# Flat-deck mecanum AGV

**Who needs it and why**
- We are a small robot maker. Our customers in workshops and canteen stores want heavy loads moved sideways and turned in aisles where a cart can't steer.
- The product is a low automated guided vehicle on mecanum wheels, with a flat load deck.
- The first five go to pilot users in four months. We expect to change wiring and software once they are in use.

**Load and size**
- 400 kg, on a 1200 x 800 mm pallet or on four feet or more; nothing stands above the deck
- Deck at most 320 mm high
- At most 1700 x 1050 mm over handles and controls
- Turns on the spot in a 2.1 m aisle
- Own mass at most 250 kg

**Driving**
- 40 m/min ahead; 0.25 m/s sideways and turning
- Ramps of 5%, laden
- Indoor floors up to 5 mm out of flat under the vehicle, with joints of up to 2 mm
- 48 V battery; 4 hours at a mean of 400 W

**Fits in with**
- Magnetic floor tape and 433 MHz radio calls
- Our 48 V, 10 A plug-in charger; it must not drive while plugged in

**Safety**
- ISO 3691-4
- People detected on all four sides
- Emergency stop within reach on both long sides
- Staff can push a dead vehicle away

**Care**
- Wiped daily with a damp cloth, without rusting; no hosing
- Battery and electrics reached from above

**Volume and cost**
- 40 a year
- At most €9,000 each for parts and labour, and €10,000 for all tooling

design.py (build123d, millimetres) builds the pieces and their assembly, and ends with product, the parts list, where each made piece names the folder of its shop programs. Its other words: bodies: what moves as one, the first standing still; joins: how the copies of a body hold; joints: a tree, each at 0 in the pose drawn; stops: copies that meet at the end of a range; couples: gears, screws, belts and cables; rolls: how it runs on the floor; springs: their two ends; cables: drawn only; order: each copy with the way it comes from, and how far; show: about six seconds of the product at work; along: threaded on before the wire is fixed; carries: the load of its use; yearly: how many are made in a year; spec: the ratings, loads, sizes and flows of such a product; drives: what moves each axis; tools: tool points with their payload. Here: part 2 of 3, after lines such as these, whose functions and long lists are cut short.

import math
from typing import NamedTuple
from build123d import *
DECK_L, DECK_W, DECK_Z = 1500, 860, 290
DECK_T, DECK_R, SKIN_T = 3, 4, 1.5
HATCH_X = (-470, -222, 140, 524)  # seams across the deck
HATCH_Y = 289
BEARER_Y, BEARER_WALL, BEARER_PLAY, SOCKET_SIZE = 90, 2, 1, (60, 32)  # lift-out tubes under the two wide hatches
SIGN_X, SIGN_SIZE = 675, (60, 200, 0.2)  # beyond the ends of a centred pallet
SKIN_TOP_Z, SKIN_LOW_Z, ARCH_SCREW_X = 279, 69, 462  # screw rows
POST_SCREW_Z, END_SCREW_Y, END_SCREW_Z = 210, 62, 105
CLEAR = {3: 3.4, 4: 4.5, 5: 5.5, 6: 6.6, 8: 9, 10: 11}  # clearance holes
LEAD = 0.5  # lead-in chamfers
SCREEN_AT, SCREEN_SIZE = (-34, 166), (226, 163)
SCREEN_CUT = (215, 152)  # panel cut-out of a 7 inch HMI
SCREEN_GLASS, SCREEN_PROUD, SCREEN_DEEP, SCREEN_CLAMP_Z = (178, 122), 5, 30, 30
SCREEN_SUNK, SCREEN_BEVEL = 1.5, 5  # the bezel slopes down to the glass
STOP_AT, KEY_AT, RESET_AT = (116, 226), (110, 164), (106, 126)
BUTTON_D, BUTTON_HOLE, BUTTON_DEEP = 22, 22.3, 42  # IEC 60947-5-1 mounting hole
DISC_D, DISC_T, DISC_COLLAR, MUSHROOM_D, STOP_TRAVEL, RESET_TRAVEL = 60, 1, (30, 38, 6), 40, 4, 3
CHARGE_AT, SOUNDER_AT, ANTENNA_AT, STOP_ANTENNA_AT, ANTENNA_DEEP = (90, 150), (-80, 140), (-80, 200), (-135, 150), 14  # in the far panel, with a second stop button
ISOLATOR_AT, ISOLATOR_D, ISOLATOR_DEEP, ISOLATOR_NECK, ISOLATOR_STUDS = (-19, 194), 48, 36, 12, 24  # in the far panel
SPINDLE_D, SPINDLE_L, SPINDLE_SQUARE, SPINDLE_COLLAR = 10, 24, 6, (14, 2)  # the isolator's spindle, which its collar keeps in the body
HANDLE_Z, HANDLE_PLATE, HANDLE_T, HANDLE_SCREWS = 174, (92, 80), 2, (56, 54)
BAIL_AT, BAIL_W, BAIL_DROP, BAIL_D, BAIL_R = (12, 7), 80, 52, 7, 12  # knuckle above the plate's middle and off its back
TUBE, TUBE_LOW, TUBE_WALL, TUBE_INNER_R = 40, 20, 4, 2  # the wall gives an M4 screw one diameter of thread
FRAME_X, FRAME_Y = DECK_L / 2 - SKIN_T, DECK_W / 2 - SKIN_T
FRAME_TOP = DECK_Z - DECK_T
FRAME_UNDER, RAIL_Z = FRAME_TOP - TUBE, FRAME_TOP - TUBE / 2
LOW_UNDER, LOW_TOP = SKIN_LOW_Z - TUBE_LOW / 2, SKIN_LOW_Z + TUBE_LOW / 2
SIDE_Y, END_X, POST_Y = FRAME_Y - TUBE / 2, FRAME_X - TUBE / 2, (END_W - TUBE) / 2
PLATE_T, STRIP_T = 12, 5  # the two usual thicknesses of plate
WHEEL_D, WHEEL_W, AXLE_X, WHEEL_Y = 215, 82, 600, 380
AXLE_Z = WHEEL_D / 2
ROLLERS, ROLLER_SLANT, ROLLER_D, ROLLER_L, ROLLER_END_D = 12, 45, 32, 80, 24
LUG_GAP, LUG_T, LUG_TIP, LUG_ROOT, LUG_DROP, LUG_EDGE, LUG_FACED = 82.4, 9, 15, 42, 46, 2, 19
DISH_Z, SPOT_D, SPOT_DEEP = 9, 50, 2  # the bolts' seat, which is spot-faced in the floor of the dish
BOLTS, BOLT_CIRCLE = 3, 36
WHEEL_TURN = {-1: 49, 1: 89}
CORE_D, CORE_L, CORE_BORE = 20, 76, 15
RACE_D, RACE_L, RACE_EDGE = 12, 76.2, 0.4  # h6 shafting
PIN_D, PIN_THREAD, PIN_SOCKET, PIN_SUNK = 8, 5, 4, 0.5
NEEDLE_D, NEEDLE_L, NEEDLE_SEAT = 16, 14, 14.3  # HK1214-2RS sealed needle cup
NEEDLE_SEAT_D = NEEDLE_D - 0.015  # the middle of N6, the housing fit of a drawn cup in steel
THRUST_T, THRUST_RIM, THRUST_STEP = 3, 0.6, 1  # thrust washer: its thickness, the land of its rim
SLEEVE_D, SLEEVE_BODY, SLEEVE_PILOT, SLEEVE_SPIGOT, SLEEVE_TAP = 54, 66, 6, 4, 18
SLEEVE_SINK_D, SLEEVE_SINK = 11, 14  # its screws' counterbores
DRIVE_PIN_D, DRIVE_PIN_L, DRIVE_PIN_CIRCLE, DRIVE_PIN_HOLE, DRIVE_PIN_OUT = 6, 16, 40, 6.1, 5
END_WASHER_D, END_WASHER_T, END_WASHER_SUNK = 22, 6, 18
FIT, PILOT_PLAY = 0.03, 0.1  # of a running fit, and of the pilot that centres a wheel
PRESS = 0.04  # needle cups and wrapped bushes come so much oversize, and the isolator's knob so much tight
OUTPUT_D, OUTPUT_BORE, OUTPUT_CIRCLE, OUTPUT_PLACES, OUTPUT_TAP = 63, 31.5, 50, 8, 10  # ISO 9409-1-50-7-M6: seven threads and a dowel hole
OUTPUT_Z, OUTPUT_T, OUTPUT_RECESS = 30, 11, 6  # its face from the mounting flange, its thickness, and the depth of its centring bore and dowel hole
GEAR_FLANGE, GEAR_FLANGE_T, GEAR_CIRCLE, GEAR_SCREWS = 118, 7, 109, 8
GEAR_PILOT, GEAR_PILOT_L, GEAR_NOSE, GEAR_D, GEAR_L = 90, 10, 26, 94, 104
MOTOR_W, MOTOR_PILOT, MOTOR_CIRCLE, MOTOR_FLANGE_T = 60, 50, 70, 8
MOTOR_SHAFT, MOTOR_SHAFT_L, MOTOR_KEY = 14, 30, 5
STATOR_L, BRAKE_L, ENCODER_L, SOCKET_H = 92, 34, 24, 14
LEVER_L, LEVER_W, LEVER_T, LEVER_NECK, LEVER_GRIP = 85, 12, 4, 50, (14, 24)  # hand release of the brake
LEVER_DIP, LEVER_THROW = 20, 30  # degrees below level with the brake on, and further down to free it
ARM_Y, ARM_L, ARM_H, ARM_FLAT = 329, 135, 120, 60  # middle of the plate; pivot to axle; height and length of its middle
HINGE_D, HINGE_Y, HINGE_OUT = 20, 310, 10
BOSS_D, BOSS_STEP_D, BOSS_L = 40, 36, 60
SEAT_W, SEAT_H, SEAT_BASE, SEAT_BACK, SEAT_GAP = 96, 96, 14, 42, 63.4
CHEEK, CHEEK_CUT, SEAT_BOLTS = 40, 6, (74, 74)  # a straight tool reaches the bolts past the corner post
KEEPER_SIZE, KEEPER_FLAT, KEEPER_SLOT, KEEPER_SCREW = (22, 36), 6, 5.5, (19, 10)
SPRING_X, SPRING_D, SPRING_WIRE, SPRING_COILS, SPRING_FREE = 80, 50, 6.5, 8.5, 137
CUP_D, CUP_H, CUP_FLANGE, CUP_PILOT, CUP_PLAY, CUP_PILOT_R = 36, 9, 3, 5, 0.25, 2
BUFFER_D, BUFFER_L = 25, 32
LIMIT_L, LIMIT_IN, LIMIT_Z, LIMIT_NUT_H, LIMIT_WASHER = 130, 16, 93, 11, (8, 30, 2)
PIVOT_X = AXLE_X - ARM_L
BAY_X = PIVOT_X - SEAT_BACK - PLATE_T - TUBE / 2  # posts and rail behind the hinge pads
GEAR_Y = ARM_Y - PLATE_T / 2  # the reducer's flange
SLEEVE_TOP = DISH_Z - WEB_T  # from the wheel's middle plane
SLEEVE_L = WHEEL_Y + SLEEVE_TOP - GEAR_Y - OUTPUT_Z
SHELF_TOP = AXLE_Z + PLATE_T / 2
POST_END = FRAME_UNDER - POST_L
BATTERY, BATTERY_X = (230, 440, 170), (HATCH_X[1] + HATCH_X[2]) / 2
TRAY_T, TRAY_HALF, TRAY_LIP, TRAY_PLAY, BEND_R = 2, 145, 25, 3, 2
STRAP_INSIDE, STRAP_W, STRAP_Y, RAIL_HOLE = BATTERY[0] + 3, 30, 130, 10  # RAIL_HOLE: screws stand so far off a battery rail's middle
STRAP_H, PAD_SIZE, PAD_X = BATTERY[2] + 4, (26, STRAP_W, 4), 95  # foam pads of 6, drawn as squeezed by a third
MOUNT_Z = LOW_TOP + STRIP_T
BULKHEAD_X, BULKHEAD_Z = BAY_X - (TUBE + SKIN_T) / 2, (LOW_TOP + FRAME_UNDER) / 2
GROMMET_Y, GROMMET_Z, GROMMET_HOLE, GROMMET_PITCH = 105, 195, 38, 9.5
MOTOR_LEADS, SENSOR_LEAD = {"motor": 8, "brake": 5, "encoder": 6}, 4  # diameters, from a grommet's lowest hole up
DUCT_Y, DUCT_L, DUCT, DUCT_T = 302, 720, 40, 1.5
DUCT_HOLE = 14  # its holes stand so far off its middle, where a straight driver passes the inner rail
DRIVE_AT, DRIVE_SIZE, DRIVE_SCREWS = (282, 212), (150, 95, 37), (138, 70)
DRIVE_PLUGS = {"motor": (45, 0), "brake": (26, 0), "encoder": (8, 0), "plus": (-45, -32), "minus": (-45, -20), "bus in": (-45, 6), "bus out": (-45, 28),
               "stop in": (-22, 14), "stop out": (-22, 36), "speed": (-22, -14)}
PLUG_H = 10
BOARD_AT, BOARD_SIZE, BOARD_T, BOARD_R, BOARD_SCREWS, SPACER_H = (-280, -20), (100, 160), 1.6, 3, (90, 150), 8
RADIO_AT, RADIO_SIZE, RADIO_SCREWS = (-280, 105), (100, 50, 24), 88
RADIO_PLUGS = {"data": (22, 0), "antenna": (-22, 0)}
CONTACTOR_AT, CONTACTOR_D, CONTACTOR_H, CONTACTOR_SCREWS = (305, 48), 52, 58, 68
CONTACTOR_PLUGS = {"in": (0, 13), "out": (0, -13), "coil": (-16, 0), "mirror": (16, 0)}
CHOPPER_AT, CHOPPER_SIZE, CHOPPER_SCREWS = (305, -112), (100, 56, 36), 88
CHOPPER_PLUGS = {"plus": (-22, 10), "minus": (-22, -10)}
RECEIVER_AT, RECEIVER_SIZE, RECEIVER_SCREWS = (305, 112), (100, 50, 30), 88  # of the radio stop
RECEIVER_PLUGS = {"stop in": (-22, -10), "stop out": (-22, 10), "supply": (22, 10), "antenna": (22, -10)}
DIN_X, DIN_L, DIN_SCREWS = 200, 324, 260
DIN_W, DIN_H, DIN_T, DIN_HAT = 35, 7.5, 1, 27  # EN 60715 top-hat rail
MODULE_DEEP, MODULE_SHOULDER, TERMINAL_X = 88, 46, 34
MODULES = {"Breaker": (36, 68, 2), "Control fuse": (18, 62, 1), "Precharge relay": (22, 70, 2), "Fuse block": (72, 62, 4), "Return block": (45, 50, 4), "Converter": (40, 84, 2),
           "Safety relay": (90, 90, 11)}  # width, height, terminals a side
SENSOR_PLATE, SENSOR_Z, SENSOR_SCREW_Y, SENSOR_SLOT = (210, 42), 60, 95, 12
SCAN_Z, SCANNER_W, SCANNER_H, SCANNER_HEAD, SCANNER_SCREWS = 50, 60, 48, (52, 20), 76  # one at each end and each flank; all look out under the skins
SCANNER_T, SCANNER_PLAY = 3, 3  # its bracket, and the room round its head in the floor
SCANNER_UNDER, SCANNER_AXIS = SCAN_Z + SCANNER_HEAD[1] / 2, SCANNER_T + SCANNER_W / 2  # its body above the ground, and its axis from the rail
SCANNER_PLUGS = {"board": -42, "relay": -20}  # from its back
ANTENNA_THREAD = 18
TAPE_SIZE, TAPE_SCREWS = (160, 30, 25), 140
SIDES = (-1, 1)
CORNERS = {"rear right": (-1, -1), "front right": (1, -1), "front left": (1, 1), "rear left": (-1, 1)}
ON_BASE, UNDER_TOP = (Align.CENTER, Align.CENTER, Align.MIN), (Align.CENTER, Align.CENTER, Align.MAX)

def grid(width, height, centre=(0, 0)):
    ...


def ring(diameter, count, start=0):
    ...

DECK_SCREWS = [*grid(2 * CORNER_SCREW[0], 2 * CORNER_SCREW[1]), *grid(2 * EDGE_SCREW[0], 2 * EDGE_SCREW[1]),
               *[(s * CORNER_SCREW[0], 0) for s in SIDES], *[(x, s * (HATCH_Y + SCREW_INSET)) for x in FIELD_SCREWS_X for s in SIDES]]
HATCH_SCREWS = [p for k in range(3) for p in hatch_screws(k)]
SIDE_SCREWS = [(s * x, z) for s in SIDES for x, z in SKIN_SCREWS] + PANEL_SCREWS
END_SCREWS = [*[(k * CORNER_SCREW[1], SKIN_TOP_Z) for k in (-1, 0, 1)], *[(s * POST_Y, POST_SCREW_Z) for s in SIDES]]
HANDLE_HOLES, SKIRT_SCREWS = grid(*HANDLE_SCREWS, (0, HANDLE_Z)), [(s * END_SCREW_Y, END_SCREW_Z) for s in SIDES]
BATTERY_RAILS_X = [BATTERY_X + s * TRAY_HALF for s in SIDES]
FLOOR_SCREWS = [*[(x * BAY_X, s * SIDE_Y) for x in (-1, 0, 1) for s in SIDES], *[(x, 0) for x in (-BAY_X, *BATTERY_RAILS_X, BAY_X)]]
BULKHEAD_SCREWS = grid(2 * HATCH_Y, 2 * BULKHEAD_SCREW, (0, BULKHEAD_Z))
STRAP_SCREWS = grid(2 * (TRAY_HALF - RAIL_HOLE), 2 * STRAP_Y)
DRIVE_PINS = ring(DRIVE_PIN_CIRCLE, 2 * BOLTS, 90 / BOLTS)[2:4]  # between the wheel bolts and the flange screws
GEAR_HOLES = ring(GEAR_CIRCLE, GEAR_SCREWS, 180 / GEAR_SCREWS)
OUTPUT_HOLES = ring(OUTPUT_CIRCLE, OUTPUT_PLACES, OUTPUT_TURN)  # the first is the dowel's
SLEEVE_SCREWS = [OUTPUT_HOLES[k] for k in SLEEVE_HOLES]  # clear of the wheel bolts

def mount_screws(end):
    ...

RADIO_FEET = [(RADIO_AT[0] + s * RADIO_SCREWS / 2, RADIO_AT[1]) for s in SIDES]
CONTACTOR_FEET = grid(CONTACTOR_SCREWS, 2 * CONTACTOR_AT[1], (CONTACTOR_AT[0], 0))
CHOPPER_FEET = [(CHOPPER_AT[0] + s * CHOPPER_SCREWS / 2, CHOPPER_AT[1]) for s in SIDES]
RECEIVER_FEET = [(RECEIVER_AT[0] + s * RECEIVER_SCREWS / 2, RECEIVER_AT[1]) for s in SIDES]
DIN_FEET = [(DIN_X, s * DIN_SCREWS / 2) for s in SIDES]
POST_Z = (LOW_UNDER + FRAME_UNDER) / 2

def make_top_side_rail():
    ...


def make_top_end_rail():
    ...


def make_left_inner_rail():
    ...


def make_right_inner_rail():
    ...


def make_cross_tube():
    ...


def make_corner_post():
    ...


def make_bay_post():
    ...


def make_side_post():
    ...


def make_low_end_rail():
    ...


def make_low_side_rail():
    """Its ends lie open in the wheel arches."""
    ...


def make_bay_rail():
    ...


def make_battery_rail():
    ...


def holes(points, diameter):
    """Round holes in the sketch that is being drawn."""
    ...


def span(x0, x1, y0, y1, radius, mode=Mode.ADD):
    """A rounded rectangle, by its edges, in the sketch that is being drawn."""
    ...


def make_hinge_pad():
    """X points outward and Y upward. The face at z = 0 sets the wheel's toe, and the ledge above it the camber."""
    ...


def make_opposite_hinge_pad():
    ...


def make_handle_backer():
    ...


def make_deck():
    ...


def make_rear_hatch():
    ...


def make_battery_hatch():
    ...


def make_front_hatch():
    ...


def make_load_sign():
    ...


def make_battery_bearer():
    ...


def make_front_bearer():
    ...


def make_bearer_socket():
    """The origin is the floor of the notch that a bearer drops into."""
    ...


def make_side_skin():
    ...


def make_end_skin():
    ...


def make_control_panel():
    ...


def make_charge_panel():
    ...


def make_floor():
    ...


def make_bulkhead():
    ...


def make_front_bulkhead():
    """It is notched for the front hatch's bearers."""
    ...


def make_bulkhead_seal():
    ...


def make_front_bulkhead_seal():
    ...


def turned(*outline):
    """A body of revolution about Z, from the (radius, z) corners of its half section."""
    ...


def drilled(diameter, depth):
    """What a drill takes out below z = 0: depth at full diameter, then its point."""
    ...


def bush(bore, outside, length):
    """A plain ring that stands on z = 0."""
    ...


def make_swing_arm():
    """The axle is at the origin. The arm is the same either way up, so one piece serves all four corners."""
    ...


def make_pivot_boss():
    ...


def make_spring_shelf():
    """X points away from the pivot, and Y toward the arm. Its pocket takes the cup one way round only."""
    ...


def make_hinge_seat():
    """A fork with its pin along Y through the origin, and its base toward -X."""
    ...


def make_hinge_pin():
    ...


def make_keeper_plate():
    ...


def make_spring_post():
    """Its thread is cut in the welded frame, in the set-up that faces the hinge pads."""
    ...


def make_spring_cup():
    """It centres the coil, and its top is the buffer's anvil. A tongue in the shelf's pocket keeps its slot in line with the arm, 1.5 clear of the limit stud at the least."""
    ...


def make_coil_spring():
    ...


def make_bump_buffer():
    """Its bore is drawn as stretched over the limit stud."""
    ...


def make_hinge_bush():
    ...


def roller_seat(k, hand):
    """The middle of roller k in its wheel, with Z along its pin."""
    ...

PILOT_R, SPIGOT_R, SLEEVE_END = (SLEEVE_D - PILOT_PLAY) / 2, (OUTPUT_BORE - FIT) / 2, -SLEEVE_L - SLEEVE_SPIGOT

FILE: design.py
SLEEVE_OUTLINE = [(PILOT_R - LEAD, 0), (PILOT_R, -LEAD), (PILOT_R, -SLEEVE_PILOT), (SLEEVE_BODY / 2 - LEAD, -SLEEVE_PILOT), (SLEEVE_BODY / 2, -SLEEVE_PILOT - LEAD),
                  (SLEEVE_BODY / 2, LEAD - SLEEVE_L), (SLEEVE_BODY / 2 - LEAD, -SLEEVE_L), (SPIGOT_R, -SLEEVE_L), (SPIGOT_R, SLEEVE_END + LEAD), (SPIGOT_R - LEAD, SLEEVE_END)]
SLEEVE_TAPS = [(0, 0), *ring(BOLT_CIRCLE, BOLTS)]


def make_drive_sleeve():
    """Between the reducer's ISO 9409-1 flange and the hub: centred, pinned and screwed to each."""
    with BuildPart() as part:
        add(turned((0, 0), *SLEEVE_OUTLINE, (0, SLEEVE_END)))
        with Locations(*SLEEVE_SCREWS):
            CounterBoreHole(CLEAR[6] / 2, SLEEVE_SINK_D / 2, SLEEVE_SINK)
        with Locations(*SLEEVE_TAPS):
            Hole(8 / 2, SLEEVE_TAP)
        with Locations(*DRIVE_PINS, Plane((*OUTPUT_HOLES[0], -SLEEVE_L), z_dir=(0, 0, -1))):
            add(drilled(DRIVE_PIN_D, DRIVE_PIN_L - DRIVE_PIN_OUT), mode=Mode.SUBTRACT)
    return part.part


def make_end_washer():
    with BuildPart() as part:
        Cylinder(END_WASHER_D / 2, END_WASHER_T, align=UNDER_TOP)
        chamfer(part.edges().sort_by(Axis.Z)[-1], LEAD)
        CounterSinkHole(CLEAR[8] / 2, END_WASHER_SUNK / 2, END_WASHER_T, 90)  # for an ISO 10642 M8 head
    return part.part


def make_needle_cup():
    with BuildPart() as part:
        add(bush(RACE_D + 0.04, NEEDLE_SEAT_D + PRESS, NEEDLE_L))
        chamfer(part.edges().filter_by(GeomType.CIRCLE).sort_by(SortBy.RADIUS)[-2:], 0.4)
    return part.part


# ---- Bought reducer and motor, with Z outward from each one's flange and Y upward
GEAR_BEARING, GEAR_BEARINGS_Z, GEAR_SEAL = (55, 80, 17), (2, -27), (OUTPUT_D, 80, 6)  # two 32911 taper roller bearings, back to back
CARRIER_Z, ADAPTER_Z, CLAMP_L = (-29, -60), -72, 10
CLAMP_SEAT = Plane((0, MOTOR_SHAFT / 2 + CLAMP_L, 17 - GEAR_L), z_dir=(0, 1, 0)).location  # set screw on the motor's shaft
MOTOR_BEARING, MOTOR_BEARINGS_Z = (15, 32, 9), (-12, 3 - STATOR_L)
MOTOR_SOCKETS = {"motor": -68, "brake": -STATOR_L - BRAKE_L / 2, "encoder": -STATOR_L - BRAKE_L - ENCODER_L / 2}


def make_reducer_housing():
    seat, (front, rear) = GEAR_BEARING[1] / 2, GEAR_BEARINGS_Z
    with BuildPart() as part:
        add(turned((0, GEAR_NOSE), (GEAR_PILOT / 2 - 2, GEAR_NOSE), (GEAR_PILOT / 2 - 1, GEAR_NOSE - 1), (GEAR_PILOT / 2 - 1, GEAR_PILOT_L + 1), (GEAR_PILOT / 2 - 0.01, GEAR_PILOT_L),
                   (GEAR_PILOT / 2 - 0.01, 0), (GEAR_D / 2, 0), (GEAR_D / 2, ADAPTER_Z), (0, ADAPTER_Z)))
        with BuildSketch():
            Circle(GEAR_FLANGE / 2)
            holes(GEAR_HOLES, CLEAR[5])
        extrude(amount=-GEAR_FLANGE_T)
        with BuildSketch(Plane.XY.offset(ADAPTER_Z)):
            RectangleRounded(MOTOR_W + 6, MOTOR_W + 6, 6)
        extrude(amount=-GEAR_L - ADAPTER_Z)
        add(turned((0, GEAR_NOSE), (seat, GEAR_NOSE), (seat, front), (seat - 3, front), (seat - 3, rear + GEAR_BEARING[2]), (seat, rear + GEAR_BEARING[2]), (seat, ADAPTER_Z + 4), (17.05, ADAPTER_Z + 4),
                   (17.05, ADAPTER_Z - 6), (20, ADAPTER_Z - 6), (20, 4 - GEAR_L), (MOTOR_PILOT / 2, 4 - GEAR_L), (MOTOR_PILOT / 2, -GEAR_L), (0, -GEAR_L)), mode=Mode.SUBTRACT)
        with Locations(*[(x, y, -GEAR_L) for x, y in ring(MOTOR_CIRCLE, 4, 45)]):
            Cylinder(5 / 2, 12, align=ON_BASE, mode=Mode.SUBTRACT)
        with Locations(CLAMP_SEAT):
            Cylinder(4, MOTOR_W, align=ON_BASE, mode=Mode.SUBTRACT)  # way in for the key
    return part.part


def make_reducer_output():
    """Planet carrier and output flange."""
    flange, journal, back = OUTPUT_D / 2, GEAR_BEARING[0] / 2 - 0.02, OUTPUT_Z - OUTPUT_T
    with BuildPart() as part:
        add(turned((0, OUTPUT_Z), (flange - LEAD, OUTPUT_Z), (flange, OUTPUT_Z - LEAD), (flange, back), (journal, back), (journal, GEAR_BEARINGS_Z[1]), (flange, GEAR_BEARINGS_Z[1]),
                   (flange, CARRIER_Z[0]), (39, CARRIER_Z[0]), (39, CARRIER_Z[1]), (6.05, CARRIER_Z[1]), (6.05, CARRIER_Z[1] + 18), (0, CARRIER_Z[1] + 18)))
        with Locations((0, 0, OUTPUT_Z)):
            Hole(OUTPUT_BORE / 2, OUTPUT_RECESS)
            with Locations(OUTPUT_HOLES[0]):
                Hole((DRIVE_PIN_D + FIT) / 2, OUTPUT_RECESS)
            with Locations(*OUTPUT_HOLES[1:]):
                Hole(6 / 2, OUTPUT_TAP)
        chamfer(part.edges().filter_by(GeomType.CIRCLE).filter_by(lambda e: abs(e.radius - OUTPUT_BORE / 2) < 0.01).sort_by(Axis.Z)[-1], LEAD)
    return part.part


def make_reducer_seal():
    """A lip seal. The lip is drawn as moulded, a little inside the shaft."""
    bore, outside, width = GEAR_SEAL[0] / 2, GEAR_SEAL[1] / 2, GEAR_SEAL[2]
    return turned((outside, 0), (outside, width), (bore + 0.5, width), (bore + 1, 4), (bore - 0.4, 2), (bore + 1, 1), (bore + 2.5, 1), (bore + 2.5, width - 2), (outside - 2, width - 2), (outside - 2, 0))


def make_reducer_input():
    """Sun pinion and the keyed socket for the motor's shaft."""
    with BuildPart() as part:
        add(turned((0, CARRIER_Z[1] + 17), (6, CARRIER_Z[1] + 17), (6, ADAPTER_Z + 3), (17, ADAPTER_Z + 3), (17, 8 - GEAR_L), (MOTOR_SHAFT / 2, 8 - GEAR_L), (MOTOR_SHAFT / 2, MOTOR_SHAFT_L - GEAR_L), (0, MOTOR_SHAFT_L - GEAR_L)))
        with Locations((0, -MOTOR_SHAFT / 2, -GEAR_L)):
            Box(MOTOR_KEY, MOTOR_KEY, MOTOR_SHAFT_L, align=ON_BASE, mode=Mode.SUBTRACT)
        with Locations(CLAMP_SEAT):
            Hole(5 / 2, CLAMP_L + 1)
    return part.part


def motor_section():
    """The square of the motor, with its corners cleared for the flange screws."""
    with BuildSketch(mode=Mode.PRIVATE) as section:
        Rectangle(MOTOR_W, MOTOR_W)
        holes(ring(MOTOR_CIRCLE + 4, 4, 45), 15)
    return section.sketch.faces().sort_by(SortBy.AREA)[-1]


def motor_socket(z, diameter):
    """A keyed round plug on the motor's top, in the part that is being built."""
    with Locations(Plane((0, MOTOR_W / 2, z), z_dir=(0, 1, 0))):
        Cylinder(diameter / 2, SOCKET_H, align=ON_BASE)
        Box(diameter + 2, diameter + 2, 3, align=ON_BASE)


def make_motor_stator():
    with BuildPart() as part:
        extrude(motor_section(), amount=-STATOR_L)
        with BuildSketch():
            RectangleRounded(MOTOR_W, MOTOR_W, 4)
            holes(ring(MOTOR_CIRCLE, 4, 45), CLEAR[5])
        extrude(amount=-MOTOR_FLANGE_T)
        Cylinder(MOTOR_PILOT / 2 - 0.01, 3, align=ON_BASE)
        motor_socket(MOTOR_SOCKETS["motor"], 18)
        add(turned((0, 3), (8, 3), (8, -3), (16, -3), (16, 3 - STATOR_L), (8, 3 - STATOR_L), (8, -STATOR_L), (0, -STATOR_L)), mode=Mode.SUBTRACT)
    return part.part


def make_motor_rotor():
    journal, tail = MOTOR_BEARING[0] / 2 - 0.02, -STATOR_L - BRAKE_L - 10
    shaft = [(0, MOTOR_SHAFT_L), (MOTOR_SHAFT / 2 - LEAD, MOTOR_SHAFT_L), (MOTOR_SHAFT / 2, MOTOR_SHAFT_L - LEAD), (MOTOR_SHAFT / 2, 0), (journal, 0), (journal, -12)]
    magnets = [(9.5, -12), (9.5, -20), (15.5, -20), (15.5, 20 - STATOR_L), (9.5, 20 - STATOR_L), (9.5, 12 - STATOR_L), (journal, 12 - STATOR_L)]
    brake_disc = [(journal, -STATOR_L - 4), (22, -STATOR_L - 4), (22, -STATOR_L - 8), (4, -STATOR_L - 8)]
    code_disc = [(4, tail), (18, tail), (18, tail - 1), (0, tail - 1)]
    with BuildPart() as part:
        add(turned(*shaft, *magnets, *brake_disc, *code_disc))
        with Locations((0, LEAD - MOTOR_SHAFT / 2, 6)):
            Box(MOTOR_KEY, MOTOR_KEY, MOTOR_SHAFT_L - 9, align=ON_BASE)
    return part.part


def make_motor_brake():
    with BuildPart() as part:
        extrude(motor_section(), amount=-BRAKE_L)
        motor_socket(-BRAKE_L / 2, 12)
        with BuildSketch():  # the neck that the release lever turns on
            Circle(MOTOR_W)
            Circle(LEVER_NECK / 2, mode=Mode.SUBTRACT)
        extrude(amount=-LEVER_T - 0.2, mode=Mode.SUBTRACT)
        CounterBoreHole(5, 23, 8.2)
    return part.part


def make_brake_lever():
    """A cam ring that lifts the brake's armature and latches there. Its grip is reached from the vehicle's end, under the raised edge of the skin."""
    with BuildPart() as part:
        with BuildSketch():
            Circle(MOTOR_W / 2 - 1)
            span(0, LEVER_L, -LEVER_W / 2, LEVER_W / 2, 1)
            holes([(0, 0)], LEVER_NECK + 0.1)
        extrude(amount=LEVER_T / 2, both=True)
        with Locations((LEVER_L, 0)):
            Cylinder(LEVER_GRIP[0] / 2, LEVER_GRIP[1])
    return part.part


def make_motor_encoder():
    with BuildPart() as part:
        extrude(motor_section(), amount=-ENCODER_L)
        motor_socket(-ENCODER_L / 2, 14)
        Hole(20, 14)
    return part.part


# ---- Bought controls. Z points out of the panel's face.
def make_screen():
    with BuildPart() as part:
        with BuildSketch():
            RectangleRounded(*SCREEN_SIZE, 5)
        extrude(amount=SCREEN_PROUD)
        chamfer(part.edges().group_by(Axis.Z)[-1], 2)
        with BuildSketch(Plane.XY.offset(SCREEN_PROUD)):
            Rectangle(*SCREEN_GLASS)
        extrude(amount=-3, mode=Mode.SUBTRACT)
        with BuildSketch(Plane.XY.offset(SCREEN_PROUD)):
            Rectangle(*[side + 2 * SCREEN_BEVEL for side in SCREEN_GLASS])
        with BuildSketch(Plane.XY.offset(SCREEN_PROUD - SCREEN_SUNK)):
            Rectangle(*SCREEN_GLASS)
        loft(mode=Mode.SUBTRACT)
        with BuildSketch():
            RectangleRounded(SCREEN_CUT[0] - 1, SCREEN_CUT[1] - 1, 3)
        extrude(amount=-SCREEN_DEEP)
        with Locations(*[(x, y, -16) for x, y in grid(SCREEN_CUT[0] - 1, 2 * SCREEN_CLAMP_Z)]):
            Box(8, 10, 4, mode=Mode.SUBTRACT)  # slots for the clamps
        with Locations((0, 0, -SCREEN_DEEP)):
            Box(30, 12, PLUG_H, align=UNDER_TOP)
    return part.part


def make_screen_glass():
    with BuildPart() as part:
        with Locations((0, 0, SCREEN_PROUD - 3)):
            Box(*SCREEN_GLASS, 3 - SCREEN_SUNK, align=ON_BASE)
    return part.part


def make_screen_clamp():
    """Hooks into the screen's side, at x = 0; its screw bears on the back of the panel."""
    with BuildPart() as part:
        with Locations((3, 0, -16)):
            Box(14, 10, 4)
        with Locations((6, 0, -SKIN_T)):
            Cylinder(2, 22, align=UNDER_TOP)
    return part.part


def switch_body(collar, seat=0):
    """A 22 mm panel unit: collar, threaded barrel, contact block."""
    with BuildPart() as part:
        with Locations((0, 0, seat)):
            Cylinder(14.5, collar, align=ON_BASE)
            chamfer(part.edges().sort_by(Axis.Z)[-1], 1)
            Cylinder(BUTTON_D / 2, 18, align=UNDER_TOP)
        Cylinder(BUTTON_D / 2 - 1, BUTTON_DEEP, align=UNDER_TOP)
    return part.part


def make_stop_disc():
    with BuildPart() as part:
        add(bush(*DISC_COLLAR))
        chamfer(part.edges().group_by(Axis.Z)[-1].sort_by(SortBy.RADIUS)[-1], 2)
        add(bush(BUTTON_HOLE, DISC_D, DISC_T))
    return part.part


def make_stop_switch():
    with BuildPart() as part:
        add(switch_body(11, DISC_T))
        Cylinder(7.05, 12, align=ON_BASE, mode=Mode.SUBTRACT)
    return part.part


def make_stop_button():
    neck = DISC_T + 11 + STOP_TRAVEL
    with BuildPart() as part:
        add(turned((0, STOP_TRAVEL), (7, STOP_TRAVEL), (7, neck), (14, neck), (14, neck + 4), (MUSHROOM_D / 2, neck + 6), (MUSHROOM_D / 2, neck + 14), (0, neck + 15.5)))
        fillet(part.edges().filter_by(GeomType.CIRCLE).sort_by(Axis.Z)[-1], 2)
    return part.part


def make_key_switch():
    with BuildPart() as part:
        add(switch_body(10))
        Cylinder(8.05, 10, align=ON_BASE, mode=Mode.SUBTRACT)
    return part.part


def make_switch_key():
    with BuildPart() as part:
        Cylinder(8, 11, align=ON_BASE)
        with BuildSketch(Plane.YZ):
            span(-12, 12, 12, 34, 5)
            span(-4, 4, 8, 14, 1)
            holes([(0, 29)], 4)
        extrude(amount=2.5, both=True)
    return part.part


def make_reset_button():
    with BuildPart() as part:
        add(switch_body(7))
        with Locations((0, 0, 7)):
            Hole(7.05, 7 + RESET_TRAVEL)
    return part.part


def make_reset_cap():
    with BuildPart() as part:
        Cylinder(7, 8, align=ON_BASE)
        fillet(part.edges().sort_by(Axis.Z)[-1], 1)
    return part.part


def make_charge_socket():
    """The charger's plug opens two pilot contacts in it before the power pins meet."""
    with BuildPart() as part:
        add(switch_body(9))
        add(bush(15, 19, 9), mode=Mode.SUBTRACT)
        with PolarLocations(4.5, 3):  # female contacts, since the battery is behind them
            Cylinder(1.5, 9, align=ON_BASE, mode=Mode.SUBTRACT)
    return part.part


def make_sounder():
    with BuildPart() as part:
        add(switch_body(9))
        with Locations((0, 0, 9)), PolarLocations(7, 6):
            Hole(1.5, 3)
    return part.part


def make_isolator():
    """Its body lies behind the panel, and its nut in front."""
    with BuildPart() as part:
        with Locations((0, 0, -SKIN_T)):
            Cylinder(ISOLATOR_D / 2, ISOLATOR_DEEP - SKIN_T, align=UNDER_TOP)
            Cylinder(BUTTON_D / 2, ISOLATOR_NECK + SKIN_T, align=ON_BASE)
        with Locations(*[(0, s * ISOLATOR_STUDS / 2, -ISOLATOR_DEEP) for s in SIDES]):  # covered studs
            Cylinder(8, PLUG_H, align=UNDER_TOP)
        Cylinder((SPINDLE_D + PILOT_PLAY) / 2, ISOLATOR_NECK, align=ON_BASE, mode=Mode.SUBTRACT)
        Cylinder((SPINDLE_COLLAR[0] + PILOT_PLAY) / 2, SPINDLE_COLLAR[1] + PILOT_PLAY, align=ON_BASE, mode=Mode.SUBTRACT)
    return part.part


def make_isolator_spindle():
    with BuildPart() as part:
        Cylinder(SPINDLE_D / 2, ISOLATOR_NECK + 1, align=ON_BASE)
        Cylinder(SPINDLE_COLLAR[0] / 2, SPINDLE_COLLAR[1], align=ON_BASE)
        Box(SPINDLE_SQUARE, SPINDLE_SQUARE, SPINDLE_L, align=ON_BASE)
    return part.part


def make_isolator_knob():
    """It is pressed onto the spindle's square once the nut is on."""
    with BuildPart() as part:
        with BuildSketch(Plane.XY.offset(ISOLATOR_NECK + 1)):
            SlotOverall(ISOLATOR_D, 12, rotation=90)
        extrude(amount=16)
        fillet(part.edges().group_by(Axis.Z)[-1], 2)
        Box(SPINDLE_SQUARE - PRESS, SPINDLE_SQUARE - PRESS, SPINDLE_L, align=ON_BASE, mode=Mode.SUBTRACT)
    return part.part


def make_antenna():
    with BuildPart() as part:
        Cylinder(24, 12, align=ON_BASE)
        fillet(part.edges().sort_by(Axis.Z)[-1], 5)
        Cylinder(ANTENNA_THREAD / 2, ANTENNA_DEEP, align=UNDER_TOP)
    return part.part


def make_handle_plate():
    with BuildPart() as part:
        with BuildSketch():
            RectangleRounded(*HANDLE_PLATE, 6)
            holes(grid(*HANDLE_SCREWS), CLEAR[5])
        extrude(amount=HANDLE_T)
        with BuildSketch(Plane.YZ):
            with Locations(BAIL_AT):
                Circle(BAIL_D / 2 + HANDLE_T)
                Circle(BAIL_D / 2 + 0.1, mode=Mode.SUBTRACT)
        extrude(amount=BAIL_W / 2 - BAIL_R, both=True)
    return part.part


def make_handle_bail():
    """A closed loop of wire that hangs from the X axis."""
    with BuildPart() as part:
        with BuildSketch(mode=Mode.PRIVATE) as loop:
            span(-BAIL_W / 2, BAIL_W / 2, -BAIL_DROP, 0, BAIL_R - 2)
        with BuildSketch(Plane.YZ):
            Circle(BAIL_D / 2)
        sweep(path=loop.sketch.wire())
    return part.part


# ---- Bought electrics, each standing on z = 0
BATTERY_PLUGS = {"plus": (60, 125), "minus": (30, 145), "charge": (-50, 125), "data": (0, 70)}  # x and z in its left end


def make_battery():
    with BuildPart() as part:
        Box(*BATTERY, align=ON_BASE)
        fillet(part.edges(), 4)
        with Locations(*[(x, BATTERY[1] / 2, z) for x, z in BATTERY_PLUGS.values()]):
            Box(24, 2 * PLUG_H, 20)
        with Locations(*[(0, s * STRAP_Y / 2, BATTERY[2]) for s in SIDES]):  # sunk handles
            Box(110, 70, 30, align=UNDER_TOP, mode=Mode.SUBTRACT)
            Box(110, 20, 8, align=UNDER_TOP)
    return part.part


def plugs(points, z, size=(12, 11)):
    """Keyed plugs in their sockets on a unit's top, in the part that is being built."""
    with Locations(*[(x, y, z) for x, y in points]):
        Box(*size, PLUG_H, align=ON_BASE)


def make_servo_drive():
    length, width, height = DRIVE_SIZE
    with BuildPart() as part:
        with BuildSketch():
            RectangleRounded(length, width, 3)
            holes(grid(*DRIVE_SCREWS), CLEAR[4])
        extrude(amount=3)
        Box(length - 26, width, height, align=ON_BASE)
        plugs(DRIVE_PLUGS.values(), height)
    return part.part


def footed_box(size, screws, sockets):
    length, width, height = size
    with BuildPart() as part:
        with BuildSketch():
            RectangleRounded(length, width, 3)
            holes([(s * screws / 2, 0) for s in SIDES], CLEAR[4])
        extrude(amount=3)
        Box(length - 26, width, height, align=ON_BASE)
        plugs(sockets.values(), height)
    return part.part


def make_radio():
    return footed_box(RADIO_SIZE, RADIO_SCREWS, RADIO_PLUGS)


def make_brake_chopper():
    return footed_box(CHOPPER_SIZE, CHOPPER_SCREWS, CHOPPER_PLUGS)


def make_stop_receiver():
    return footed_box(RECEIVER_SIZE, RECEIVER_SCREWS, RECEIVER_PLUGS)


def make_contactor():
    with BuildPart() as part:
        with BuildSketch():
            SlotOverall(CONTACTOR_SCREWS + 14, 16)
            holes([(s * CONTACTOR_SCREWS / 2, 0) for s in SIDES], CLEAR[4])
        extrude(amount=3)
        Cylinder(CONTACTOR_D / 2, CONTACTOR_H, align=ON_BASE)
        plugs(CONTACTOR_PLUGS.values(), CONTACTOR_H)
    return part.part


def make_mounting_rail():
    with BuildPart() as part:
        with BuildSketch(Plane.XZ):
            Rectangle(DIN_HAT, DIN_H, align=(Align.CENTER, Align.MIN))
            with Locations((0, DIN_H)):
                Rectangle(DIN_W, DIN_T, align=(Align.CENTER, Align.MAX))
                Rectangle(DIN_HAT - 2 * DIN_T, DIN_H - DIN_T, align=(Align.CENTER, Align.MAX), mode=Mode.SUBTRACT)
        extrude(amount=DIN_L / 2, both=True)
        with Locations(*[(0, s * DIN_SCREWS / 2) for s in SIDES]):
            Hole(CLEAR[4] / 2)
    return part.part


def module_terminal(name, side, k):
    width, _, count = MODULES[name]
    return side * TERMINAL_X, (k - (count - 1) / 2) * width / count, MODULE_SHOULDER


def rail_module(name):
    """A housing that clips over the lips of the mounting rail, with a row of terminals on each shoulder."""
    width, height, count = MODULES[name]
    with BuildPart() as part:
        with BuildSketch(Plane.XZ):
            span(-MODULE_DEEP / 2, MODULE_DEEP / 2, 3, MODULE_SHOULDER, 2)
            span(-22.5, 22.5, DIN_H, height, 2)
            Rectangle(DIN_W - 1.2, 2 * DIN_H, mode=Mode.SUBTRACT)
            with Locations((0, DIN_H)):
                Rectangle(DIN_W, DIN_T, align=(Align.CENTER, Align.MAX), mode=Mode.SUBTRACT)
        extrude(amount=width / 2 - 0.1, both=True)
        with Locations(*[module_terminal(name, side, k) for side in SIDES for k in range(count)]):
            Hole(min(width / count / 2 - 0.8, 5), 1)
        if name == "Breaker":
            with Locations((6, 0, height)):
                Box(8, width - 6, 9, align=ON_BASE)
    return part.part


def make_controller_board():
    with BuildPart() as part:
        with BuildSketch():
            RectangleRounded(*BOARD_SIZE, BOARD_R)
            holes(grid(*BOARD_SCREWS), 3.2)
        extrude(amount=BOARD_T)
    return part.part


def make_wiring_duct():
    with BuildPart() as part:
        Box(DUCT_L, DUCT, DUCT, align=ON_BASE)
        with Locations((0, 0, DUCT_T)):
            Box(DUCT_L, DUCT - 2 * DUCT_T, DUCT, align=ON_BASE, mode=Mode.SUBTRACT)
        with Locations((0, 0, 10)), GridLocations(30, 0, DUCT_L // 30 - 1, 1):
            Box(8, DUCT, DUCT, align=ON_BASE, mode=Mode.SUBTRACT)
        with Locations(*[(x, s * DUCT_HOLE) for x in BATTERY_RAILS_X for s in SIDES]):
            Hole(CLEAR[4] / 2)
    return part.part


def grommet(diameters):
    """It grips three cables, and is slit so that they go in with their plugs on."""
    neck, lip, web = GROMMET_HOLE / 2, GROMMET_HOLE / 2 + 2, SKIN_T / 2
    with BuildPart() as part:
        add(turned((0, -5), (lip - 1, -5), (lip, -web), (neck, -web), (neck, web), (lip + 1, web), (lip + 1, 5), (0, 5)))
        for k, diameter in enumerate(diameters, -1):
            with Locations((0, k * GROMMET_PITCH)):
                Hole(diameter / 2)
        with Locations((0, GROMMET_PITCH)):
            Box(0.2, GROMMET_HOLE, 10, align=(Align.CENTER, Align.MAX, Align.CENTER), mode=Mode.SUBTRACT)
    return part.part


def make_motor_grommet():
    return grommet(MOTOR_LEADS.values())


def make_sensor_grommet():
    return grommet([SENSOR_LEAD] * 3)


def make_tape_sensor():
    with BuildPart() as part:
        with BuildSketch():
            RectangleRounded(*TAPE_SIZE[:2], 2)
            holes([(s * TAPE_SCREWS / 2, 0) for s in SIDES], CLEAR[4])
        extrude(amount=TAPE_SIZE[2])
        with Locations(Plane((0, TAPE_SIZE[1] / 2, TAPE_SIZE[2] / 2), z_dir=(0, 1, 0))):
            Cylinder(6, PLUG_H, align=ON_BASE)
    return part.part


def make_obstacle_sensor():
    """A scanner that hangs head down, with Y upward from the ground. Its bracket lies on z = 0, with one pair of holes for an end rail and one for a side rail."""
    with BuildPart() as part:
        with BuildSketch():
            span(-SCANNER_SCREWS / 2 - 7, SCANNER_SCREWS / 2 + 7, SCANNER_UNDER, END_SCREW_Z + 9, 3)
            holes([(s * SCANNER_SCREWS / 2, z) for s in SIDES for z in (SKIN_LOW_Z, END_SCREW_Z)], CLEAR[4])
        extrude(amount=-SCANNER_T)
        with Locations(Plane((0, SCANNER_UNDER, -SCANNER_AXIS), x_dir=(1, 0, 0), z_dir=(0, 1, 0))):
            Box(SCANNER_W, SCANNER_W, SCANNER_H, align=ON_BASE)
            Cylinder(SCANNER_HEAD[0] / 2, SCANNER_HEAD[1], align=UNDER_TOP)
        fillet(part.edges().sort_by(Axis.Y)[0], 4)
        with Locations(*[Plane((0, SCANNER_UNDER + SCANNER_H, z), z_dir=(0, 1, 0)) for z in SCANNER_PLUGS.values()]):
            Cylinder(6, PLUG_H, align=ON_BASE)
    return part.part


# ---- Standard parts. A screw's origin is the middle of its bearing face, and its shank points to -Z.
SOCKET_AF = {3: 2.5, 4: 3, 5: 4, 6: 5, 8: 6}


def shank(d, length):
    return (d / 2, 0.1 * d - length), (0.4 * d, -length), (0, -length)


def socket_screw(outline, across_flats, top, depth):
    with BuildPart() as part:
        add(turned(*outline))
        with BuildSketch(Plane.XY.offset(top)):
            RegularPolygon(across_flats / 2, 6, major_radius=False)
        extrude(amount=-depth, mode=Mode.SUBTRACT)
    return part.part


def cap_screw(d, length):
    head = {3: 5.5, 4: 7, 5: 8.5, 6: 10, 8: 13}[d] / 2
    return socket_screw([(0, d), (0.9 * head, d), (head, 0.9 * d), (head, 0), (d / 2, 0), *shank(d, length)], SOCKET_AF[d], d, 0.55 * d)


def button_screw(d, length):
    head, top = 0.95 * d, 0.55 * d
    return socket_screw([(0, top), (0.45 * head, top), (0.8 * head, 0.6 * top), (head, 0.15 * top), (head, 0), (d / 2, 0), *shank(d, length)], SOCKET_AF[d - 1], top, 0.3 * d)


def sunk_screw(d, length):
    return socket_screw([(0, 0), (1.12 * d, 0), (d / 2, -0.62 * d), *shank(d, length)], 0.625 * d, 0, 0.44 * d)


def make_clamp_screw():
    return socket_screw([(0, 0), (2.5, 0), *shank(5, CLAMP_L)], 2.5, 0, 3)


def nut(d, across_flats, height):
    with BuildPart() as part:
        with BuildSketch():
            RegularPolygon(across_flats / 2, 6, major_radius=False)
            holes([(0, 0)], d)
        extrude(amount=height)
    return part.part


def make_roller_nut():
    with BuildPart() as part:
        add(nut(PIN_THREAD, 8, 4.7))
        add(bush(PIN_THREAD, 7.5, 6.2))
    return part.part


def make_limit_nut():
    with BuildPart() as part:
        add(nut(8, 13, LIMIT_NUT_H))
        add(bush(*LIMIT_WASHER))
    return part.part


def make_seat_bolt():
    with BuildPart() as part:
        with BuildSketch():
            RegularPolygon(16 / 2, 6, major_radius=False)
        extrude(amount=6.4)
        add(turned((0, 0), (5, 0), *shank(10, 25)))
    return part.part


def rod(d, length):
    with BuildPart() as part:
        Cylinder(d / 2, abs(length), align=ON_BASE if length > 0 else UNDER_TOP)
        chamfer(part.edges().filter_by(GeomType.CIRCLE), 0.1 * d)
    return part.part


# ---- Where everything stands
def stand(origin, z_dir, x_dir=None):
    return Plane(origin, x_dir, z_dir).location


def upright(origin, normal):
    """Z along the normal, Y upward."""
    return stand(origin, normal, Vector(0, 0, 1).cross(Vector(normal)))


def lying(x, y, z, turn=0):
    return Pos(x, y, z) * Rot(0, 0, turn)


def on(places, points, z=0):
    """The points (x, y) at height z in each of the places."""
    return [at * Pos(x, y, z) for at in places for x, y in points]


def at_corners(place):
    return [place(sx, sy) for sx, sy in CORNERS.values()]


def wheel_place(sx, sy):
    return lying(0, 0, 0, 180 * (sy > 0)) * upright((-sy * sx * AXLE_X, -WHEEL_Y, AXLE_Z), (0, -1, 0)) * Rot(0, 0, WHEEL_TURN[-sx * sy])


FLIP = Rot(180, 0, 0)
HANDS = at_corners(lambda sx, sy: -sx * sy)
WHEELS = at_corners(wheel_place)
ROLLER_SEATS = [wheel * roller_seat(k, hand) for wheel, hand in zip(WHEELS, HANDS) for k in range(ROLLERS)]
HINGES = at_corners(lambda sx, sy: stand((sx * PIVOT_X, sy * HINGE_Y, AXLE_Z), (0, sy, 0), (sx, 0, 0)))  # X toward the axle, Z outward
SEATS = [at * Rot(90, 0, 0) for at in HINGES]
SEAT_BACKS = at_corners(lambda sx, sy: stand((sx * (PIVOT_X - SEAT_BACK), sy * HINGE_Y, AXLE_Z), (sx, 0, 0), (0, sy, 0)))
KEEPERS = [at * Pos(0, 0, -SEAT_W / 2) * FLIP for at in HINGES]
SPRINGS = at_corners(lambda sx, sy: Pos(sx * (AXLE_X + SPRING_X), sy * HATCH_Y, 0))
GEARS = at_corners(lambda sx, sy: upright((sx * AXLE_X, sy * GEAR_Y, AXLE_Z), (0, sy, 0)))
MOTORS = on(GEARS, [(0, 0)], -GEAR_L)
LEVERS = at_corners(lambda sx, sy: stand((sx * AXLE_X, sy * (GEAR_Y - GEAR_L - STATOR_L - LEVER_T / 2 - 0.1), AXLE_Z), (0, sx, 0), (sx, 0, 0)) * Rot(0, 0, LEVER_DIP))  # Y points down
SHAFTS = on(WHEELS, [(0, 0)], GEAR_Y - WHEEL_Y)
FLANKS = [upright((0, s * DECK_W / 2, 0), (0, s, 0)) for s in SIDES]  # outer faces of the skins
ENDS = [upright((s * DECK_L / 2, 0, 0), (s, 0, 0)) for s in SIDES]
BULKHEADS = [upright((s * BULKHEAD_X, 0, 0), (-s, 0, 0)) for s in SIDES]

SENSOR_PLATES = [upright((s * (BAY_X + (TUBE + STRIP_T) / 2), 0, 0), (s, 0, 0)) for s in SIDES]
HANDLES = on(ENDS, [(0, HANDLE_Z)])
SCREEN, STOP, KEY, RESET = on(FLANKS[:1], [SCREEN_AT, STOP_AT, KEY_AT, RESET_AT])
FAR_STOP, CHARGE, SOUNDER, ANTENNA, STOP_ANTENNA, ISOLATOR = on(FLANKS[1:], [STOP_AT, CHARGE_AT, SOUNDER_AT, ANTENNA_AT, STOP_ANTENNA_AT, ISOLATOR_AT])
SCANNERS = on(ENDS + FLANKS, [(0, 0)], -SKIN_T - TUBE)
TAPES = on(SENSOR_PLATES, [(0, SENSOR_Z)], STRIP_T / 2)
DRIVES = at_corners(lambda sx, sy: lying(sx * DRIVE_AT[0], sy * DRIVE_AT[1], MOUNT_Z, 180 * (sx < 0)))
CONTACTORS = [Pos(CONTACTOR_AT[0], s * CONTACTOR_AT[1], MOUNT_Z) for s in (1, -1)]
PACK, BOARD, RADIO = Pos(BATTERY_X, 0, LOW_TOP + TRAY_T), Pos(*BOARD_AT, MOUNT_Z + SPACER_H), Pos(*RADIO_AT, MOUNT_Z)
CHOPPER = Pos(*CHOPPER_AT, MOUNT_Z)
RECEIVER = Pos(*RECEIVER_AT, MOUNT_Z)
WIDTHS = [width for width, _, _ in MODULES.values()]
ON_RAIL = {name: Pos(DIN_X, sum(WIDTHS) / 2 - sum(WIDTHS[:k]) - WIDTHS[k] / 2, MOUNT_Z) for k, name in enumerate(MODULES)}
HERE = [Location()]


def level(places, z):
    return on(places, [(0, 0)], z)


def both_ends(places, z):
    """Two copies back to back in each place, each z from its middle."""
    return [at * turn * Pos(0, 0, z) for at in places for turn in (Location(), FLIP)]


PLACES = {
    "Top side rail": [lying(0, s * SIDE_Y, RAIL_Z, 90 + 90 * s) for s in SIDES],
    "Top end rail": [lying(s * END_X, 0, RAIL_Z, 90 * s) for s in SIDES],
    "Right inner rail": [Pos(0, -HATCH_Y, RAIL_Z)],
    "Left inner rail": [Pos(0, HATCH_Y, RAIL_Z)],
    "Cross tube": [lying(x, 0, RAIL_Z, 90) for x in HATCH_X],
    "Corner post": at_corners(lambda sx, sy: stand((sx * END_X, sy * POST_Y, POST_Z), (sx, 0, 0), (0, 0, 1))),
    "Bay post": at_corners(lambda sx, sy: stand((sx * BAY_X, sy * HATCH_Y, BULKHEAD_Z), (-sx, 0, 0), (0, 0, 1))),
    "Side post": at_corners(lambda sx, sy: stand((sx * BAY_X, sy * SIDE_Y, BULKHEAD_Z), (-sx, 0, 0), (0, 0, 1))),
    "Low end rail": [lying(s * END_X, 0, END_SCREW_Z, 90 * s) for s in SIDES],
    "Low side rail": [lying(0, s * SIDE_Y, SKIN_LOW_Z, 90 + 90 * s) for s in SIDES],
    "Bay rail": [lying(s * BAY_X, 0, SKIN_LOW_Z, 90 * s) for s in SIDES],
    "Battery rail": [lying(x, 0, SKIN_LOW_Z, 90 * s) for x, s in zip(BATTERY_RAILS_X, SIDES)],
    "Hinge pad": [at for at, hand in zip(SEAT_BACKS, HANDS) if hand < 0],
    "Opposite hinge pad": [at for at, hand in zip(SEAT_BACKS, HANDS) if hand > 0],
    "Handle backer": level(ENDS, -SKIN_T - PLATE_T / 2),
    "Spring post": [at * FLIP for at in level(SPRINGS, FRAME_UNDER)],
    "Deck": level(HERE, DECK_Z),
    "Load sign": on(HERE, [(s * SIGN_X, 0) for s in SIDES], DECK_Z),
    "Rear hatch": level(HERE, DECK_Z),
    "Battery hatch": level(HERE, DECK_Z),
    "Front hatch": level(HERE, DECK_Z),
    "Bearer socket": [upright((HATCH_X[k + (end < 0)] + end * TUBE / 2, s * BEARER_Y, FRAME_TOP - TUBE_LOW), (end, 0, 0)) for k in (1, 2) for s in SIDES for end in SIDES],
    **{name: on(HERE, [((HATCH_X[k] + HATCH_X[k + 1]) / 2, s * BEARER_Y) for s in SIDES], FRAME_TOP - TUBE_LOW / 2) for k, name in ((1, "Battery bearer"), (2, "Front bearer"))},
    "Deck screw": on(HERE, DECK_SCREWS + HATCH_SCREWS, DECK_Z),
    "Side skin": at_corners(lambda sx, sy: upright((0, sy * (FRAME_Y + SKIN_T / 2), 0), (0, -sx, 0))),
    "End skin": level(ENDS, -SKIN_T / 2),
    "Control panel": level(FLANKS[:1], -SKIN_T / 2),
    "Charge panel": level(FLANKS[1:], -SKIN_T / 2),
    "Side screw": on(FLANKS, SIDE_SCREWS),
    "End screw": on(ENDS, END_SCREWS),
    "Handle plate": HANDLES,
    "Handle bail": on(HANDLES, [(0, BAIL_AT[0])], BAIL_AT[1]),
    "Handle screw": on(ENDS, HANDLE_HOLES, HANDLE_T),
    "Skirt screw": on(ENDS, SKIRT_SCREWS),
    "Floor": level(HERE, LOW_UNDER - SKIN_T),
    "Floor screw": [at * FLIP for at in on(HERE, FLOOR_SCREWS, LOW_UNDER - SKIN_T)],
    "Bulkhead": BULKHEADS[:1],
    "Front bulkhead": BULKHEADS[1:],
    "Bulkhead seal": BULKHEADS[:1],
    "Front bulkhead seal": BULKHEADS[1:],
    "Bulkhead screw": on(BULKHEADS, BULKHEAD_SCREWS, SKIN_T / 2),
    "Motor grommet": on(BULKHEADS, [(s * GROMMET_Y, GROMMET_Z) for s in SIDES]),
    "Sensor grommet": on(BULKHEADS, [(0, GROMMET_Z)]),
    "Hinge seat": SEATS,
    "Seat bolt": [at * Rot(0, 0, 90) for at in on(SEAT_BACKS, grid(*SEAT_BOLTS), SEAT_BASE)],
    "Hinge pin": HINGES,
    "Keeper plate": KEEPERS,
    "Keeper screw": on(KEEPERS, [(-KEEPER_SCREW[0], s * KEEPER_SCREW[1]) for s in SIDES], STRIP_T),
    "Swing arm": [at * FLIP for at in on(HINGES, [(ARM_L, 0)], ARM_Y - HINGE_Y)],
    "Pivot boss": HINGES,
    "Hinge bush": both_ends(HINGES, BOSS_L / 2),
    "Spring shelf": at_corners(lambda sx, sy: stand((sx * (AXLE_X + SPRING_X), sy * HATCH_Y, AXLE_Z), (0, 0, sx * sy), (sx, 0, 0))),
    "Spring cup": [at * lying(0, 0, SHELF_TOP, 180 * (sx < 0)) for at, (sx, _) in zip(SPRINGS, CORNERS.values())],
    "Coil spring": level(SPRINGS, SHELF_TOP + CUP_FLANGE),
    "Bump buffer": level(SPRINGS, POST_END - BUFFER_L),
    "Limit stud": level(SPRINGS, POST_END + LIMIT_IN),
    "Limit nut": [at * FLIP for at in level(SPRINGS, LIMIT_Z)],
    "Reducer housing": GEARS,
    "Reducer output": SHAFTS,
    "Reducer input": GEARS,
    "Clamp screw": [at * CLAMP_SEAT for at in GEARS],
    "Reducer bearing": [at * Pos(0, 0, z) for at in GEARS for z in GEAR_BEARINGS_Z],
    "Reducer seal": level(GEARS, GEAR_NOSE - GEAR_SEAL[2]),
    "Reducer screw": [at * FLIP for at in on(GEARS, GEAR_HOLES, -GEAR_FLANGE_T)],
    "Motor stator": MOTORS,
    "Motor rotor": MOTORS,
    "Motor bearing": [at * Pos(0, 0, z) for at in MOTORS for z in MOTOR_BEARINGS_Z],
    "Motor brake": level(MOTORS, -STATOR_L),
    "Brake lever": LEVERS,
    "Motor encoder": level(MOTORS, -STATOR_L - BRAKE_L),
    "Motor screw": [at * FLIP for at in on(MOTORS, ring(MOTOR_CIRCLE, 4, 45), -MOTOR_FLANGE_T)],
    "Drive sleeve": level(WHEELS, SLEEVE_TOP),
    "Flange pin": on(SHAFTS, OUTPUT_HOLES[:1], OUTPUT_Z - DRIVE_PIN_OUT),
    "Flange screw": on(WHEELS, SLEEVE_SCREWS, SLEEVE_TOP - SLEEVE_SINK),
    "Drive pin": on(WHEELS, DRIVE_PINS, SLEEVE_TOP + DRIVE_PIN_OUT - DRIVE_PIN_L),
    "Left hand hub": [at for at, hand in zip(WHEELS, HANDS) if hand > 0],
    "Right hand hub": [at for at, hand in zip(WHEELS, HANDS) if hand < 0],
    "Wheel bolt": on(WHEELS, ring(BOLT_CIRCLE, BOLTS), DISH_Z),
    "End washer": level(WHEELS, DISH_Z + END_WASHER_T),
    "Shaft screw": level(WHEELS, DISH_Z + END_WASHER_T),
    "Roller tread": ROLLER_SEATS,
    "Roller core": ROLLER_SEATS,
    "Roller race": ROLLER_SEATS,
    "Roller pin": ROLLER_SEATS,
    "Roller nut": [at * FLIP for at in level(ROLLER_SEATS, -LUG_GAP / 2 - LUG_T)],
    "Needle cup": both_ends(ROLLER_SEATS, CORE_L / 2 - NEEDLE_SEAT),
    "Thrust washer": both_ends(ROLLER_SEATS, LUG_GAP / 2 - THRUST_T),
    "Battery tray": level([PACK], -TRAY_T),
    "Battery": [PACK],
    "Battery strap": on([PACK], [(0, s * STRAP_Y) for s in SIDES]),
    "Battery pad": on([PACK], [(x * PAD_X, s * STRAP_Y) for s in SIDES for x in SIDES], STRAP_H),
    "Strap screw": on([PACK], STRAP_SCREWS, TRAY_T),
    "Control plate": level(HERE, LOW_TOP),
    "Power plate": level(HERE, LOW_TOP),
    "Plate screw": on(HERE, mount_screws(-1) + mount_screws(1), MOUNT_Z),
    "Servo drive": DRIVES,
    "Drive screw": on(DRIVES, grid(*DRIVE_SCREWS), 3),
    "Controller board": [BOARD],
    "Board spacer": on([BOARD], grid(*BOARD_SCREWS), -SPACER_H),
    "Board screw": on([BOARD], grid(*BOARD_SCREWS), BOARD_T),
    "Radio": [RADIO],
    "Radio screw": on(HERE, RADIO_FEET, MOUNT_Z + 3),
    "Contactor": CONTACTORS,
    "Contactor screw": on(HERE, CONTACTOR_FEET, MOUNT_Z + 3),
    "Brake chopper": [CHOPPER],
    "Chopper screw": on(HERE, CHOPPER_FEET, MOUNT_Z + 3),
    "Stop receiver": [RECEIVER],
    "Receiver screw": on(HERE, RECEIVER_FEET, MOUNT_Z + 3),
    "Mounting rail": [Pos(DIN_X, 0, MOUNT_Z)],
    "Rail screw": on(HERE, DIN_FEET, MOUNT_Z + DIN_T),
    **{name: [at] for name, at in ON_RAIL.items()},
    "Wiring duct": [Pos(0, s * DUCT_Y, LOW_TOP) for s in SIDES],
    "Duct screw": on(HERE, [(x, s * (DUCT_Y + DUCT_HOLE)) for s in SIDES for x in BATTERY_RAILS_X], LOW_TOP + DUCT_T),
    "Sensor plate": SENSOR_PLATES,
    "Sensor screw": on(SENSOR_PLATES, [(s * SENSOR_SCREW_Y, SKIN_LOW_Z) for s in SIDES], STRIP_T / 2),
    "Tape sensor": TAPES,
    "Tape screw": on(TAPES, [(s * TAPE_SCREWS / 2, 0) for s in SIDES], TAPE_SIZE[2]),
    "Obstacle sensor": SCANNERS,
    "Scanner screw": [at * FLIP for places, z in ((SCANNERS[:2], END_SCREW_Z), (SCANNERS[2:], SKIN_LOW_Z)) for at in on(places, [(s * SCANNER_SCREWS / 2, z) for s in SIDES], -SCANNER_T)],
    "Screen": [SCREEN],
    "Screen glass": [SCREEN],
    "Screen clamp": [SCREEN * lying(x, y, 0, 180 * (x < 0)) for x, y in grid(SCREEN_CUT[0] - 1, 2 * SCREEN_CLAMP_Z)],
    "Stop disc": [STOP, FAR_STOP],
    "Stop switch": [STOP, FAR_STOP],
    "Stop button": [STOP, FAR_STOP],
    "Key switch": [KEY],
    "Switch key": [KEY],
    "Reset button": [RESET],
    "Reset cap": [RESET],
    "Charge socket": [CHARGE],
    "Sounder": [SOUNDER],
    "Antenna": [ANTENNA],
    "Stop antenna": [STOP_ANTENNA],
    "Antenna nut": [at * FLIP for at in level([ANTENNA, STOP_ANTENNA], -SKIN_T)],
    "Isolator": [ISOLATOR],
    "Isolator spindle": [ISOLATOR],
    "Isolator knob": [ISOLATOR],
    "Panel nut": [*[at * FLIP for at in level([STOP, KEY, RESET, FAR_STOP, CHARGE, SOUNDER], -SKIN_T)], ISOLATOR],
}


def placed(name, piece):
    return [at * piece for at in PLACES[name]]


if __name__ == "__main__":
    skin_screw, unit_screw = button_screw(4, 8), cap_screw(4, 8)
    assembly = Compound(children=[
        *placed("Top side rail", make_top_side_rail()),  # Top side rail
        *placed("Top end rail", make_top_end_rail()),  # Top end rail
        *placed("Right inner rail", make_right_inner_rail()),  # Right inner rail
        *placed("Left inner rail", make_left_inner_rail()),  # Left inner rail
        *placed("Cross tube", make_cross_tube()),  # Cross tube
        *placed("Corner post", make_corner_post()),  # Corner post
        *placed("Bay post", make_bay_post()),  # Bay post
        *placed("Side post", make_side_post()),  # Side post
        *placed("Low end rail", make_low_end_rail()),  # Low end rail
        *placed("Low side rail", make_low_side_rail()),  # Low side rail
        *placed("Bay rail", make_bay_rail()),  # Bay rail
        *placed("Battery rail", make_battery_rail()),  # Battery rail
        *placed("Hinge pad", make_hinge_pad()),  # Hinge pad
        *placed("Opposite hinge pad", make_opposite_hinge_pad()),  # Opposite hinge pad
        *placed("Handle backer", make_handle_backer()),  # Handle backer
        *placed("Spring post", make_spring_post()),  # Spring post
        *placed("Deck", make_deck()),  # Deck
        *placed("Rear hatch", make_rear_hatch()),  # Rear hatch
        *placed("Battery hatch", make_battery_hatch()),  # Battery hatch
        *placed("Front hatch", make_front_hatch()),  # Front hatch
        *placed("Bearer socket", make_bearer_socket()),  # Bearer socket
        *placed("Battery bearer", make_battery_bearer()),  # Battery bearer
        *placed("Front bearer", make_front_bearer()),  # Front bearer
        *placed("Deck screw", sunk_screw(4, 10)),  # Deck screw
        *placed("Load sign", make_load_sign()),  # Load sign
        *placed("Side skin", make_side_skin()),  # Side skin
        *placed("End skin", make_end_skin()),  # End skin
        *placed("Control panel", make_control_panel()),  # Control panel
        *placed("Charge panel", make_charge_panel()),  # Charge panel
        *placed("Side screw", skin_screw),  # Side screw
        *placed("End screw", skin_screw),  # End screw
        *placed("Handle plate", make_handle_plate()),  # Handle plate
        *placed("Handle bail", make_handle_bail()),  # Handle bail
        *placed("Handle screw", cap_screw(5, 12)),  # Handle screw
        *placed("Skirt screw", unit_screw),  # Skirt screw
        *placed("Floor", make_floor()),  # Floor
        *placed("Floor screw", skin_screw),  # Floor screw
        *placed("Bulkhead", make_bulkhead()),  # Bulkhead
        *placed("Front bulkhead", make_front_bulkhead()),  # Front bulkhead
        *placed("Bulkhead seal", make_bulkhead_seal()),  # Bulkhead seal
        *placed("Front bulkhead seal", make_front_bulkhead_seal()),  # Front bulkhead seal
        *placed("Bulkhead screw", skin_screw),  # Bulkhead screw
        *placed("Motor grommet", make_motor_grommet()),  # Motor grommet
        *placed("Sensor grommet", make_sensor_grommet()),  # Sensor grommet
        *placed("Hinge seat", make_hinge_seat()),  # Hinge seat
        *placed("Seat bolt", make_seat_bolt()),  # Seat bolt
        *placed("Hinge pin", make_hinge_pin()),  # Hinge pin
        *placed("Keeper plate", make_keeper_plate()),  # Keeper plate
        *placed("Keeper screw", cap_screw(5, 12)),  # Keeper screw
        *placed("Swing arm", make_swing_arm()),  # Swing arm
        *placed("Pivot boss", make_pivot_boss()),  # Pivot boss
        *placed("Hinge bush", make_hinge_bush()),  # Hinge bush
        *placed("Spring shelf", make_spring_shelf()),  # Spring shelf
        *placed("Spring cup", make_spring_cup()),  # Spring cup
        *placed("Coil spring", make_coil_spring()),  # Coil spring
        *placed("Bump buffer", make_bump_buffer()),  # Bump buffer
        *placed("Limit stud", rod(8, -LIMIT_L)),  # Limit stud
        *placed("Limit nut", make_limit_nut()),  # Limit nut
        *placed("Reducer housing", make_reducer_housing()),  # Reducer housing
        *placed("Reducer output", make_reducer_output()),  # Reducer output
        *placed("Reducer input", make_reducer_input()),  # Reducer input
        *placed("Clamp screw", make_clamp_screw()),  # Clamp screw
        *placed("Reducer bearing", bush(*GEAR_BEARING)),  # Reducer bearing
        *placed("Reducer seal", make_reducer_seal()),  # Reducer seal
        *placed("Reducer screw", cap_screw(5, 16)),  # Reducer screw
        *placed("Motor stator", make_motor_stator()),  # Motor stator
        *placed("Motor rotor", make_motor_rotor()),  # Motor rotor
        *placed("Motor bearing", bush(*MOTOR_BEARING)),  # Motor bearing
        *placed("Motor brake", make_motor_brake()),  # Motor brake
        *placed("Brake lever", make_brake_lever()),  # Brake lever
